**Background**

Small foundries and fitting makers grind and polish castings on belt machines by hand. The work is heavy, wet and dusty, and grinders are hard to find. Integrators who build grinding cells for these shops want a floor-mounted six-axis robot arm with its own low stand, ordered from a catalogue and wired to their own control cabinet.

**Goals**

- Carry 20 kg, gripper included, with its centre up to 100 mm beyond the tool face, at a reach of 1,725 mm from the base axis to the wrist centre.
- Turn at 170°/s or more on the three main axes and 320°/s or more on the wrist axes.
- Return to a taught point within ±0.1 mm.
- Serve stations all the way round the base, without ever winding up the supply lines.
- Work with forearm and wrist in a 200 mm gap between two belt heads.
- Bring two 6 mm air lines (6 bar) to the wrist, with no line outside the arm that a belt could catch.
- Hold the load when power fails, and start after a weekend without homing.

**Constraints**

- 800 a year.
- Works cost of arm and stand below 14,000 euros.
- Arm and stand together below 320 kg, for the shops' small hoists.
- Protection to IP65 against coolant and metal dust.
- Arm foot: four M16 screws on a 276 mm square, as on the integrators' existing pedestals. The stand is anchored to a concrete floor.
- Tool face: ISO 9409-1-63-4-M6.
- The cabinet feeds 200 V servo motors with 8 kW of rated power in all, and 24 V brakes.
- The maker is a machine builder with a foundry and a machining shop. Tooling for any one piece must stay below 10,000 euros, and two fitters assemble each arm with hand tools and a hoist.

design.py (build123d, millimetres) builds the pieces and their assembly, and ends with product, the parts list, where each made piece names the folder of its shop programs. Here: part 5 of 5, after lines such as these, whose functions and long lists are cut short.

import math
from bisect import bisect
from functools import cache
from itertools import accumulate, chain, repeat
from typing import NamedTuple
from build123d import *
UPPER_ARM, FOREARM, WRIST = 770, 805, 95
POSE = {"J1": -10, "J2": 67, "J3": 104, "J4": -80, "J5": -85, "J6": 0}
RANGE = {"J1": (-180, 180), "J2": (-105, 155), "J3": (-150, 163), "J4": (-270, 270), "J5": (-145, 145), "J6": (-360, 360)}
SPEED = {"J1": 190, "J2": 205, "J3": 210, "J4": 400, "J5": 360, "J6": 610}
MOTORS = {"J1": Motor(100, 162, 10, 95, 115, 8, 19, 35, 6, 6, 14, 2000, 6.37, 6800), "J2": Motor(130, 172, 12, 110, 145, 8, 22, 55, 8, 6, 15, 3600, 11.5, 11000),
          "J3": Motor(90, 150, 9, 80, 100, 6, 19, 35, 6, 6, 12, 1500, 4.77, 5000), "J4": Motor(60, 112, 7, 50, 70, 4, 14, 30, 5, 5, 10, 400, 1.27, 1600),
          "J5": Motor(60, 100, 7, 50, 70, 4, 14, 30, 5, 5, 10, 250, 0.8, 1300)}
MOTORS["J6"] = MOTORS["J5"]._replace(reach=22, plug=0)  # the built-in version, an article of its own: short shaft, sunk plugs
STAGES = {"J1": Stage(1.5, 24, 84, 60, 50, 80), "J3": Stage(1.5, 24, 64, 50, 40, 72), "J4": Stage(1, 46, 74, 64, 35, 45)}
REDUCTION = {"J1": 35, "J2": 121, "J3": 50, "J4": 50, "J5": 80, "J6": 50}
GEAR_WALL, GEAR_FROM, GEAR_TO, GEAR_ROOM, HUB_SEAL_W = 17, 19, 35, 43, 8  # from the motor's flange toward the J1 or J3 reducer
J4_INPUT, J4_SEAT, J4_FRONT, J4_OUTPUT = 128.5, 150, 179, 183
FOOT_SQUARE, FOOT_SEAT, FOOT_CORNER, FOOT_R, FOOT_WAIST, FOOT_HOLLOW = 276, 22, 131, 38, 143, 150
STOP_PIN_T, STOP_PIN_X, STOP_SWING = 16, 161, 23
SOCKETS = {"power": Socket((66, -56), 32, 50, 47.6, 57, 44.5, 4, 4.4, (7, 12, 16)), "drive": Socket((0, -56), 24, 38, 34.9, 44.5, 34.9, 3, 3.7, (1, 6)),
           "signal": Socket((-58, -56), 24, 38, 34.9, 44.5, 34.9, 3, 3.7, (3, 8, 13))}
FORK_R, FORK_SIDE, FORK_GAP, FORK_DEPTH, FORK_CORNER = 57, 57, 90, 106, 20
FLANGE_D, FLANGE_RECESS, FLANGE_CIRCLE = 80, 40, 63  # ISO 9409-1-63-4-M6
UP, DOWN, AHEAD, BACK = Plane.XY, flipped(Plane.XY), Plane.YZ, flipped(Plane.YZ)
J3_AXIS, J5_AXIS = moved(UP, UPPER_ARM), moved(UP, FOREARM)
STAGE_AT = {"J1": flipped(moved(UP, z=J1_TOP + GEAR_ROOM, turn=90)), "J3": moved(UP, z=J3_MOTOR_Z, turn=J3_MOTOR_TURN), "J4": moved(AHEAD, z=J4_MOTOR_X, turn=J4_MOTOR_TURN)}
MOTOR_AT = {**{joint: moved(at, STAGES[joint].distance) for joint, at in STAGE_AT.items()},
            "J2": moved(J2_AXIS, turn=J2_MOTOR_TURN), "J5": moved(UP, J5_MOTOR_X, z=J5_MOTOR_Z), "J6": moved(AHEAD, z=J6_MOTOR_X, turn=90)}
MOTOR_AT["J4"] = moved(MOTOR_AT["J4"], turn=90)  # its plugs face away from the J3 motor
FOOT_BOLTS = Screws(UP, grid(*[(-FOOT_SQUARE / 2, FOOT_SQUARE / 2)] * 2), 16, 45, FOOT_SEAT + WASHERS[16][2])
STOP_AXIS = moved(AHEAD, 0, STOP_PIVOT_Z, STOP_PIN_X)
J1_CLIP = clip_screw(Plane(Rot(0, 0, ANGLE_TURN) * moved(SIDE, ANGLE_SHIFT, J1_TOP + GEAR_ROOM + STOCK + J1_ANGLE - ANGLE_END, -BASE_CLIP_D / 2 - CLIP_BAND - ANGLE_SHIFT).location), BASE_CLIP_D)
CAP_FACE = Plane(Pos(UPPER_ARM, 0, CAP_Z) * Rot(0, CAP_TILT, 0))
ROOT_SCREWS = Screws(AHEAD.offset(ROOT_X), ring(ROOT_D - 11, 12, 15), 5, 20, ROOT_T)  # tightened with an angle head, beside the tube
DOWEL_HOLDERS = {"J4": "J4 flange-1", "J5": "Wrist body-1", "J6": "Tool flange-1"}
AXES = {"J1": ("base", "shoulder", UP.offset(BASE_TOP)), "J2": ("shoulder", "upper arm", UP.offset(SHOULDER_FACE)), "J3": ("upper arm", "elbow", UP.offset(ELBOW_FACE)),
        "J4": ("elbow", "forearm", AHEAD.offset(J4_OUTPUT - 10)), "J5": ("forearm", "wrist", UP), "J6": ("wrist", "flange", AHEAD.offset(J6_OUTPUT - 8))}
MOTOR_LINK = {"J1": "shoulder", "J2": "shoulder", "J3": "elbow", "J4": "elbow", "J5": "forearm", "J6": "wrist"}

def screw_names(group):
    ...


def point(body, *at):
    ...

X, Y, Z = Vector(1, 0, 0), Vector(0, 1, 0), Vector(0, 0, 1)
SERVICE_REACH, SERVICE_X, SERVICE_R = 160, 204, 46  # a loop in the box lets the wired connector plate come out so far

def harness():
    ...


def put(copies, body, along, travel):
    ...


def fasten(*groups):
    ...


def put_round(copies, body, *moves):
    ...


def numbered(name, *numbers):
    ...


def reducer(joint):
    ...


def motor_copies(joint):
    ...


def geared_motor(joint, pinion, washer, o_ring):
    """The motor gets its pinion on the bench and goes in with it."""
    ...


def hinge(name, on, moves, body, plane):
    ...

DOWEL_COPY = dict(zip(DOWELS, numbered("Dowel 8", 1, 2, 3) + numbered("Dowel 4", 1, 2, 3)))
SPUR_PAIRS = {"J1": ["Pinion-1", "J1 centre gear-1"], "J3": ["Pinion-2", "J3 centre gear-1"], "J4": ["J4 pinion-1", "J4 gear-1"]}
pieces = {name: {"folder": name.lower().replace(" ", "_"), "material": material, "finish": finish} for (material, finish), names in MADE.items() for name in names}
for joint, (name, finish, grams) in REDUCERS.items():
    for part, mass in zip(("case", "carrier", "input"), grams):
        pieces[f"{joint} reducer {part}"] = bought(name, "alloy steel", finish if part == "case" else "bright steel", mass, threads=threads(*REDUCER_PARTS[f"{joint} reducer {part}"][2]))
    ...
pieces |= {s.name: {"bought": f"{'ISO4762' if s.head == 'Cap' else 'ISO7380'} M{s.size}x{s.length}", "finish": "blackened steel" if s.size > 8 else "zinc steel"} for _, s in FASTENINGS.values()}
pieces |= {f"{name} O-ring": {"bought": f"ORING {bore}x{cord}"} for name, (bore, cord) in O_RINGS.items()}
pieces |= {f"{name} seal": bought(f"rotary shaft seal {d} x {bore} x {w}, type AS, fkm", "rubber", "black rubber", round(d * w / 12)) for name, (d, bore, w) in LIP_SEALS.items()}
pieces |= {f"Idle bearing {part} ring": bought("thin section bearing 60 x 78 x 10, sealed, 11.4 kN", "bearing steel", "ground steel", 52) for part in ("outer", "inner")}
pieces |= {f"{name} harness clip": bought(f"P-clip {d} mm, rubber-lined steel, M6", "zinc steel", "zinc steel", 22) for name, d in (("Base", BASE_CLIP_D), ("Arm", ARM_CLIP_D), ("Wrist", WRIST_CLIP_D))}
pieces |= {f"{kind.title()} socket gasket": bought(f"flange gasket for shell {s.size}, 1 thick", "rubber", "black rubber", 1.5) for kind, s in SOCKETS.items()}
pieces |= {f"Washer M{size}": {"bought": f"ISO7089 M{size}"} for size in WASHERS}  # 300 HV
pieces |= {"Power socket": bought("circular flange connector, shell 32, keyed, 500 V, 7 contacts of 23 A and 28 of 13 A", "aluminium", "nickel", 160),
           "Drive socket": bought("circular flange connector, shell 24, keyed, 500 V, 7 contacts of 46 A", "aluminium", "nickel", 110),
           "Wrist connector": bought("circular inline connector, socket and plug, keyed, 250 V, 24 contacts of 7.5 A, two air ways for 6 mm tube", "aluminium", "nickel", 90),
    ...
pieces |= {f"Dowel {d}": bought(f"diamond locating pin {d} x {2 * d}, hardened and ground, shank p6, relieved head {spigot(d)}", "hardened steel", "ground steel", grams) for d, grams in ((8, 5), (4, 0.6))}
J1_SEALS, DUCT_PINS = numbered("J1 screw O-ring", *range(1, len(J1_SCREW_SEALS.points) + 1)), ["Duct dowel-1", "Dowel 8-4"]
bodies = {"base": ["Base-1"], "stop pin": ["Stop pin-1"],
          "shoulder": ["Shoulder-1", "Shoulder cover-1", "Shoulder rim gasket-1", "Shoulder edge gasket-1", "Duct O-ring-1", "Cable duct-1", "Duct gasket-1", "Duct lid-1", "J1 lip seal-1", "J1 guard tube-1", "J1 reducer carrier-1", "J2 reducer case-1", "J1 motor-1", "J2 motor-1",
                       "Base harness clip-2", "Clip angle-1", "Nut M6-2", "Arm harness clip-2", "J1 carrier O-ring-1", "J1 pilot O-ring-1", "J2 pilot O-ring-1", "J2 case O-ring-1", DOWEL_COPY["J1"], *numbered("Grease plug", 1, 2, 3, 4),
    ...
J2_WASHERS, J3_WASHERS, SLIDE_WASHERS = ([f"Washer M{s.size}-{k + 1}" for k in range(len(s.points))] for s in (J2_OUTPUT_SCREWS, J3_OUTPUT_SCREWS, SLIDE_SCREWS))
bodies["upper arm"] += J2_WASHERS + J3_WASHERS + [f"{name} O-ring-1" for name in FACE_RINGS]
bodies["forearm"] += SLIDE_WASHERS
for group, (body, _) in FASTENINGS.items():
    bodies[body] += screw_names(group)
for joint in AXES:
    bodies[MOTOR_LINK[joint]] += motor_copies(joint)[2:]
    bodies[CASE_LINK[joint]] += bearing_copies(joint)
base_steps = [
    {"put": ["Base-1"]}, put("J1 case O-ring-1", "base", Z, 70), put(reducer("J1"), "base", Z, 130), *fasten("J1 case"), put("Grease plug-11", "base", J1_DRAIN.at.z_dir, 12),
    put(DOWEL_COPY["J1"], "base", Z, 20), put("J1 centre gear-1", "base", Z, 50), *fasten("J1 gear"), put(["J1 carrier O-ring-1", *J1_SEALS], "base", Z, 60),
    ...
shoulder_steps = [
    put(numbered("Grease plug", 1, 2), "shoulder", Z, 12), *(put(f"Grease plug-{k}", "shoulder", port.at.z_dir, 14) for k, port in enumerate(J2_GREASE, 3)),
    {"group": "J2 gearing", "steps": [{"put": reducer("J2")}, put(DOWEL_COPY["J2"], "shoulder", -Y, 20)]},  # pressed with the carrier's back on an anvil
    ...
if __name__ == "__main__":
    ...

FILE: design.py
    elbow_steps = [
        {"group": "elbow unit", "steps": [
            {"put": ["Elbow-1"]}, put("Eye bolt-1", "elbow", -X, 40), put("Grease nipple-1", "elbow", -Y, 20), put(numbered("Grease plug", 5, 6), "elbow", -Z, 12), put(numbered("Grease plug", 7, 8), "elbow", -X, 12),
            put("Relief valve-1", "elbow", -Z, 24), put(["J3 lip seal-1", "J3 case O-ring-1"], "elbow", Z, 90),
            {"group": "J3 gearing", "steps": [{"put": reducer("J3")}, put("J3 centre gear-1", "elbow", -Z, 20), *fasten("J3 gear"), put(DOWEL_COPY["J3"], "elbow", Z, 20)]},
            put("@J3 gearing", "elbow", Z, 100), *fasten("J3 case"), put("J4 tube seal-1", "elbow", X, 70),
            {"group": "J4 gearing", "steps": [{"put": reducer("J4")}, put("J4 gear-1", "elbow", -X, 20), *fasten("J4 gear"), put("Dowel 4-5", "elbow", X, 30)]},
            put("@J4 gearing", "elbow", X, 100), *fasten("J4 case"), put("Nose O-ring-1", "elbow", X, 30),
            {"group": "nose", "steps": [{"put": ["Nose cap-1"]}, put("J4 lip seal-1", "elbow", -X, 40)]}, put("@nose", "elbow", X, 30), *fasten("nose cap"),
            {"group": "J4 output", "steps": [  # both pins are pressed in with the flange on an anvil
                {"put": ["J4 flange-1"]}, put(DOWEL_COPY["J4"], "elbow", -X, 10), put("Dowel 4-4", "elbow", X, 10), put("J4 guard tube-1", "elbow", X, 130)]},
            put("@J4 output", "elbow", X, 120), *fasten("J4 carrier"), put("Clip spacer-1", "elbow", -Z, 170),
            *geared_motor("J4", "J4 pinion-1", "Washer M5-1", "J4 pilot O-ring-1"), *geared_motor("J3", "Pinion-2", "Washer M6-2", "J3 pilot O-ring-1"),
            put("J3 carrier O-ring-1", "elbow", Z, 20)]},
        put("@elbow unit", "elbow", -Z, 60), put(J3_WASHERS, "upper arm", Z, 90), *fasten("J3 carrier"), put("J3 guard tube-1", "elbow", Z, 210), *fasten("J3 tube")]
    wrist_steps = [
        {"group": "forearm unit", "steps": [
            {"put": ["Forearm-1"]}, put(numbered("Air union", 3, 4), "forearm", Y, 25), put("Clip spacer-2", "forearm", -Z, 110),
            {"group": "J5 output", "steps": [{"put": ["Wrist body-1"]}, put(DOWEL_COPY["J5"], "forearm", Z, 10)]}, put("@J5 output", "forearm", X, 140),
            put("J5 case O-ring-1", "forearm", Z, 20), put(reducer("J5"), "forearm", Z, 30), *fasten("J5 case", "J5 carrier"),
            {"group": "idler", "steps": [{"put": ["Idle ring-1"]}, put(["Idle bearing outer ring-1", "Idle bearing inner ring-1"], "forearm", Z, 25)]},  # pressed on by its inner ring
            put("Idle lip seal-1", "forearm", -Z, 20), put("@idler", "forearm", -Z, 25), *fasten("idle ring"),
            {"group": "J5 drive", "steps": [{"put": ["Slide plate-1"]}, put(motor_copies("J5"), "forearm", -Z, 40), *fasten("J5 motor")]}, put("@J5 drive", "forearm", Z, 130),
            put("Tension block-1", "forearm", Z, 20), *fasten("block"),
            {"group": "belt drive", "steps": [  # both pulleys go onto their shafts with the belt between their flanges
                {"put": numbered("Pulley", 1, 2)}, put(numbered("Set screw", 1, 2), "forearm", X, 14), {"put": ["Belt-1"], "in_place": "wound"}]},
            put("@belt drive", "forearm", Z, 20), put(SLIDE_WASHERS, "forearm", Z, 30), *fasten("tension", "slide"), put("Carrier O-ring-1", "wrist", X, 20),
            {"group": "J6 unit", "steps": [{"put": ["J6 carrier-1"]}, put("J6 pilot O-ring-1", "wrist", -X, 20), put("J6 case O-ring-1", "wrist", X, 20), put(motor_copies("J6"), "wrist", -X, 40), *fasten("J6 motor"),
                                           put("J6 reducer input-1", "wrist", X, 40), put("Washer M5-2", "wrist", X, 10), *fasten("J6 shaft end")]},  # the wave generator is sold loose
            put("@J6 unit", "wrist", X, 120), put([copy for copy in reducer("J6") if "input" not in copy], "wrist", X, 40), *fasten("J6 case"),
            {"group": "J6 output", "steps": [{"put": ["Tool flange-1"]}, put(DOWEL_COPY["J6"], "wrist", -X, 10)]}, put("@J6 output", "wrist", X, 20), *fasten("J6 carrier"),
            put("Fork gasket-1", "forearm", Z, 30), put("Fork cover-1", "forearm", Z, 30), *fasten("belt cover")]},
        put("Root O-ring-1", "forearm", X, 20), put("@forearm unit", "forearm", X, 10), *(put_round([screw], "forearm", X * 22, (0, *p)) for screw, p in zip(screw_names("root"), ROOT_SCREWS.points))]
    harness_steps = [  # The harness is drawn in now, with every cover off, and each clip is closed round it; the gear rooms are filled. Lines and grease have no step
        {"group": "base clip", "steps": [{"put": ["Base clip angle-1"]}, put("Base harness clip-1", "base", -Z, 20), *fasten("base clip"), put("Nut M6-3", "base", Z, 40)]},
        put("@base clip", "base", X, 130), *fasten("base angle"), put("Earth lug-3", "base", X, 100), put("Earth lock washer-3", "base", X, 100), *fasten("bond"),
        {"group": "J1 clip", "steps": [{"put": ["Clip angle-1"]}, put("Base harness clip-2", "shoulder", J1_CLIP.at.z_dir, 20), *fasten("J1 clip"), put("Nut M6-2", "shoulder", -J1_CLIP.at.z_dir, 12)]},
        put_round(["@J1 clip"], "shoulder", Z * 40, Y * 200), *fasten("clip angle"), *geared_motor("J1", "Pinion-1", "Washer M6-1", "J1 pilot O-ring-1"),
        put("Arm harness clip-2", "shoulder", -Y, 40), *fasten("duct clip"), put_round(["Arm harness clip-1"], "upper arm", Z * 4, Y * 9, Z * 70), *fasten("arm clip"),
        put_round(["Earth lug-4"], "upper arm", Z * 10, -X * 10, Z * 60), put("Earth lock washer-4", "upper arm", Z, 70), *fasten("arm earth"),
        put("Arm harness clip-3", "elbow", -Z, 170), *fasten("J3 clip"), put("Wrist harness clip-1", "elbow", -Y, 90), *fasten("elbow clip"),
        {"group": "connector", "steps": [{"put": ["Base harness clip-3"]}, put("Wrist connector-1", "elbow", X, 50)]}, put("@connector", "elbow", -Y, 90), *fasten("connector clip"),
        put("Wrist harness clip-2", "forearm", -Z, 90), *fasten("forearm clip"), put("Lead grommet-1", "forearm", -Z, 30)]
    cover_steps = [
        put("Floor gasket-1", "base", -Z, 20), put("Floor plate-1", "base", -Z, 20), *fasten("floor plate"),
        {"group": "wired plate", "steps": [  # it is wired from behind with the service loop drawn out, and the loop is laid into the box as it closes
            {"put": ["Connector plate-1"]}, put("Earth stud-1", "base", -X, 20), *(put(copy, "base", X, 24) for copy in ("Earth stud-2", "Earth washer-2", "Earth lock washer-5", "Nut M6-5")),
            *(put(copy, "base", -X, 24) for copy in ("Earth washer-1", "Earth lug-1", "Earth lock washer-1", "Nut M6-1", "Earth lug-2", "Earth lock washer-2", "Nut M6-4")),
            put([f"{kind.title()} socket gasket-1" for kind in SOCKETS], "base", X, 30), put([*(f"{kind.title()} socket-1" for kind in SOCKETS), "Air union-1", "Air union-2"], "base", X, 30),
            *fasten(*(f"{kind} socket" for kind in SOCKETS))]},
        put("Plate gasket-1", "base", X, 20), put("@wired plate", "base", X, SERVICE_REACH), *fasten("plate"),
        {"group": "battery", "steps": [{"put": ["Battery lid-1"]}, put(numbered("Standoff", 1, 2, 3, 4), "base", -X, 10), put("Battery board-1", "base", -X, 10), *fasten("board")]},
        put("Battery gasket-1", "base", X, 30), put("@battery", "base", X, 50), *fasten("battery lid"),
        put("Duct gasket-1", "shoulder", -Y, 20), put("Duct lid-1", "shoulder", -Y, 20), *fasten("duct lid"),
        # Both motor covers come in clear of the foam and settle on it at a slant
        *(put_round([f"Shoulder {part}-1"], "shoulder", (Y + Z) * 3, Y * 190) for part in ("edge gasket", "rim gasket", "cover")), *fasten("shoulder cover", "cover ears"),
        *(put_round([f"Elbow {part}-1"], "elbow", -(X + Z) * 2, -Z * 170) for part in ("edge gasket", "rim gasket", "cover")), *fasten("elbow cover"),
        put("Hatch gasket-1", "upper arm", Z, 20), put("Arm hatch-1", "upper arm", Z, 20), *fasten("hatch"),
        put("Cap gasket-1", "upper arm", CAP_FACE.z_dir, 20), put("Elbow cap-1", "upper arm", CAP_FACE.z_dir, 20), *fasten("cap"),
        put("Fork gasket-2", "forearm", -Z, 30), put("Fork cover-2", "forearm", -Z, 30), *fasten("cable cover")]
    order = [{"put": ["Stand foot-1"]}, put("Stand column-1", "base", Z, 20), put("Stand top-1", "base", Z, 20),
             {"group": "robot", "steps": base_steps + shoulder_steps + elbow_steps + wrist_steps + harness_steps + cover_steps},
             put("@robot", "base", Z, 40),
             *(put_round([copy], "base", Z * (FOOT_BOLTS.length + 2), (0, y, 0)) for copies in (numbered("Washer M16", 1, 2, 3, 4), screw_names("foot")) for copy, (_, y) in zip(copies, FOOT_BOLTS.points))]

    # The peaks of J2 and J3 are for stops. In work the controller ramps by reach and load, so that the J1 bearings stay within their moment:
    # stretched with 20 kg, 10 rad/s2 on J2 or 20 on J3. With that load 100 mm beyond the flange the J4 bearing carries 675 N m in work and 930 in a stop,
    # and swings of 60 degrees at full speed with pauses of 0.5 s ask 440 N m rms of J3.
    RATINGS = {"J1": (620, 1850), "J2": (1110, 3000), "J3": (490, 1000), "J4": (76, 225), "J5": (45, 96), "J6": (30, 73)}  # motor x ratio x 0.75 to 0.8, or the reducer's limit
    INPUTS = {"J1": STAGE_AT["J1"].offset(GEAR_ROOM + 20), "J3": STAGE_AT["J3"].offset(GEAR_ROOM + 20), "J4": AHEAD.offset(J4_SEAT), "J5": J5_AXIS.offset(FORK_SIDE)}
    product = {
        "name": "Six-axis industrial robot arm, 20 kg, 1725 mm",
        "yearly": 800,
        "pieces": pieces,
        "bodies": bodies,
        "joins": [["Stand foot-1", "Stand column-1", "weld"], ["Stand column-1", "Stand top-1", "weld"],  # 6 mm MAG fillets all round
                  *([copy, "Connector plate-1", "weld"] for copy in numbered("Earth stud", 1, 2)),  # by capacitor discharge, before painting
                  # Seals are sold 0.3 over their bore and round dowels as m6; all are drawn at the nominal size
                  ["J1 lip seal-1", "Shoulder-1", "press"], ["Duct lip seal-1", "Upper arm-1", "press"], *([f"{name} seal-1", "Elbow-1", "press"] for name in ("J3 lip", "J4 tube")), ["J4 lip seal-1", "Nose cap-1", "press"],
                  ["Shoulder edge gasket-1", "Shoulder-1", "glue"], ["Elbow edge gasket-1", "Elbow-1", "glue"],  # self-adhesive
                  ["J4 guard tube-1", "J4 flange-1", "glue"], ["Seal sleeve-1", "Cable duct-1", "glue"],  # retaining compound
                  ["Idle lip seal-1", "Forearm-1", "press"], ["Lead grommet-1", "Idle ring-1", "press"], ["Idle bearing inner ring-1", "Idle ring-1", "press"], ["Wrist connector-1", "Base harness clip-3", "clamp"],
                  ["Stop pivot-1", "Base-1", "press"], ["Dowel 4-4", "J4 flange-1", "press"], ["Dowel 4-5", "J4 reducer case-1", "press"], *([copy, "Shoulder-1", "press"] for copy in DUCT_PINS),
                  *([copy, DOWEL_HOLDERS.get(joint, f"{joint} reducer carrier-1"), "press"] for joint, copy in DOWEL_COPY.items())],
        # The controller keeps these ranges; over the connector box it stops J2 at 130 degrees, which a range can't say
        "joints": [*(hinge(j, on, moves, moves, plane) | {"range": [end - POSE[j] for end in RANGE[j]]} for j, (on, moves, plane) in AXES.items()),
                   *(hinge(f"{j} input", MOTOR_LINK[j], f"{j} input", MOTOR_LINK[j], plane) for j, plane in INPUTS.items()),
                   *(hinge(f"{j} rotor", link, f"{j} rotor", link, MOTOR_AT[j]) for j, link in MOTOR_LINK.items()),
                   hinge("stop pin", "base", "stop pin", "base", STOP_AXIS) | {"range": [-2 * STOP_SWING, 0]}],
        "stops": [{"joint": "stop pin", "at": end, "between": ["Stop pin-1", copy]} for end, copy in zip((0, -2 * STOP_SWING), numbered("Stop buffer", 1, 2))],
        "followers": [{"joint": "stop pin", "between": ["Stop pin-1", "Shoulder-1"], "pushed": True}],
        # Single stages turn back against their input; J2 has two stages, and the J3 motor rides on the link that it moves.
        "couples": [*({"follows": f"{j} input" if j in INPUTS else f"{j} rotor", "drive": j, "ratio": ratio if j in ("J2", "J3") else -ratio, "between": [f"{j} reducer input-1", f"{j} reducer carrier-1"], "unit": True} for j, ratio in REDUCTION.items()),
                    *({"follows": f"{j} rotor", "drive": f"{j} input", "ratio": -STAGES[j].gear / STAGES[j].pinion, "between": pair} for j, pair in SPUR_PAIRS.items()),
                    {"follows": "J5 rotor", "drive": "J5 input", "between": ["Pulley-1", "Pulley-2"], "belt": "Belt-1"}],
        "drives": [{"joint": j, "by": motor_copies(j)[:2], "rated": rated, "peak": peak, "speed": SPEED[j], "brake": True} for j, (rated, peak) in RATINGS.items()],
        "tools": [{"on": "Tool flange-1", "at": point("flange", WRIST, 0, 0), "payload_kg": 20}],
        # Amplifiers with their overload trips, 24 V supply and the two-channel stop circuit, which cuts the drives and drops the brakes, are in the controller's own cabinet.
        # Each motor has a 200 V three-phase amplifier output and an earth core in its black cable. Currents are rated / peak; the amplifier holds the peak to what the reducer bears.
        # Drive socket, 46 A contacts: J1 11 / 33 A and J2 16.5 / 45 A (4 mm2, 12 mm cables) on six, both earth cores on the seventh.
        # Power socket, 30 of its 35 contacts. 23 A: J3 8.5 / 18 A (1.5 mm2, 8 mm) with its earth core, and the two yellow leads. 13 A: J4 2.6 / 8 A, J5 1.8 / 3.6 A and J6 1.8 / 4.4 A
        #   (0.5 mm2, 6 mm) with their earth cores, and six 24 V brake outputs of 0.3 to 0.9 A, a pair in each motor's cable; a short black cable takes those of J1 and J2 across.
        # Signal socket: 5 V, 0.15 A and a serial pair for each absolute encoder, in the six shielded green cables.
        # Battery board: 3.6 V, 0.4 mA from two lithium cells, each behind a diode, through 100 ohms against a short; spliced into the encoder cables behind the signal socket.
        # Earth: yellow, 4 mm2, from the power socket to the stud on the connector plate and on to the base, and from the power socket to the upper arm; a motor's earth core bonds each of the other links.
        # Wrist connector: the J5 and J6 cables and the air tubes part in the elbow, so that the forearm comes off with its own harness.
        # Tool air: two blue 6 mm tubes, 6 bar, from the unions on the connector plate to those on the forearm.
        "cables": harness(),
        "order": order,
        "show": [{"move": {"J2": -32, "J3": -12, "J4": 80, "J5": 130}, "seconds": 1},
                 {"move": {"J1": 75, "J2": -18, "J3": -20, "J5": 132, "J6": -180}, "seconds": 1},
                 {"move": {"J1": 5, "J2": -45, "J3": -5, "J5": 55}, "seconds": 1},
                 {"move": {"J1": -20, "J2": -38, "J3": -18, "J4": 140, "J5": 30, "J6": 0}, "seconds": 1},
                 {"move": {"J1": 20, "J4": 20, "J5": 40, "J6": 190}, "seconds": 1},
                 {"move": dict.fromkeys(AXES, 0), "seconds": 1.2}],
        "stands": False,
        "mounted": ["Stand foot-1"],
        "spec": {"grams": 230000 + 58000,
                 "volts": 200, "watts": sum(m.watts for m in MOTORS.values()), "ip": 65, "mates": [["Tool flange-1", f"PCD {FLANGE_CIRCLE}"], ["Base-1", f"holes {FOOT_SQUARE}"]]},
    }
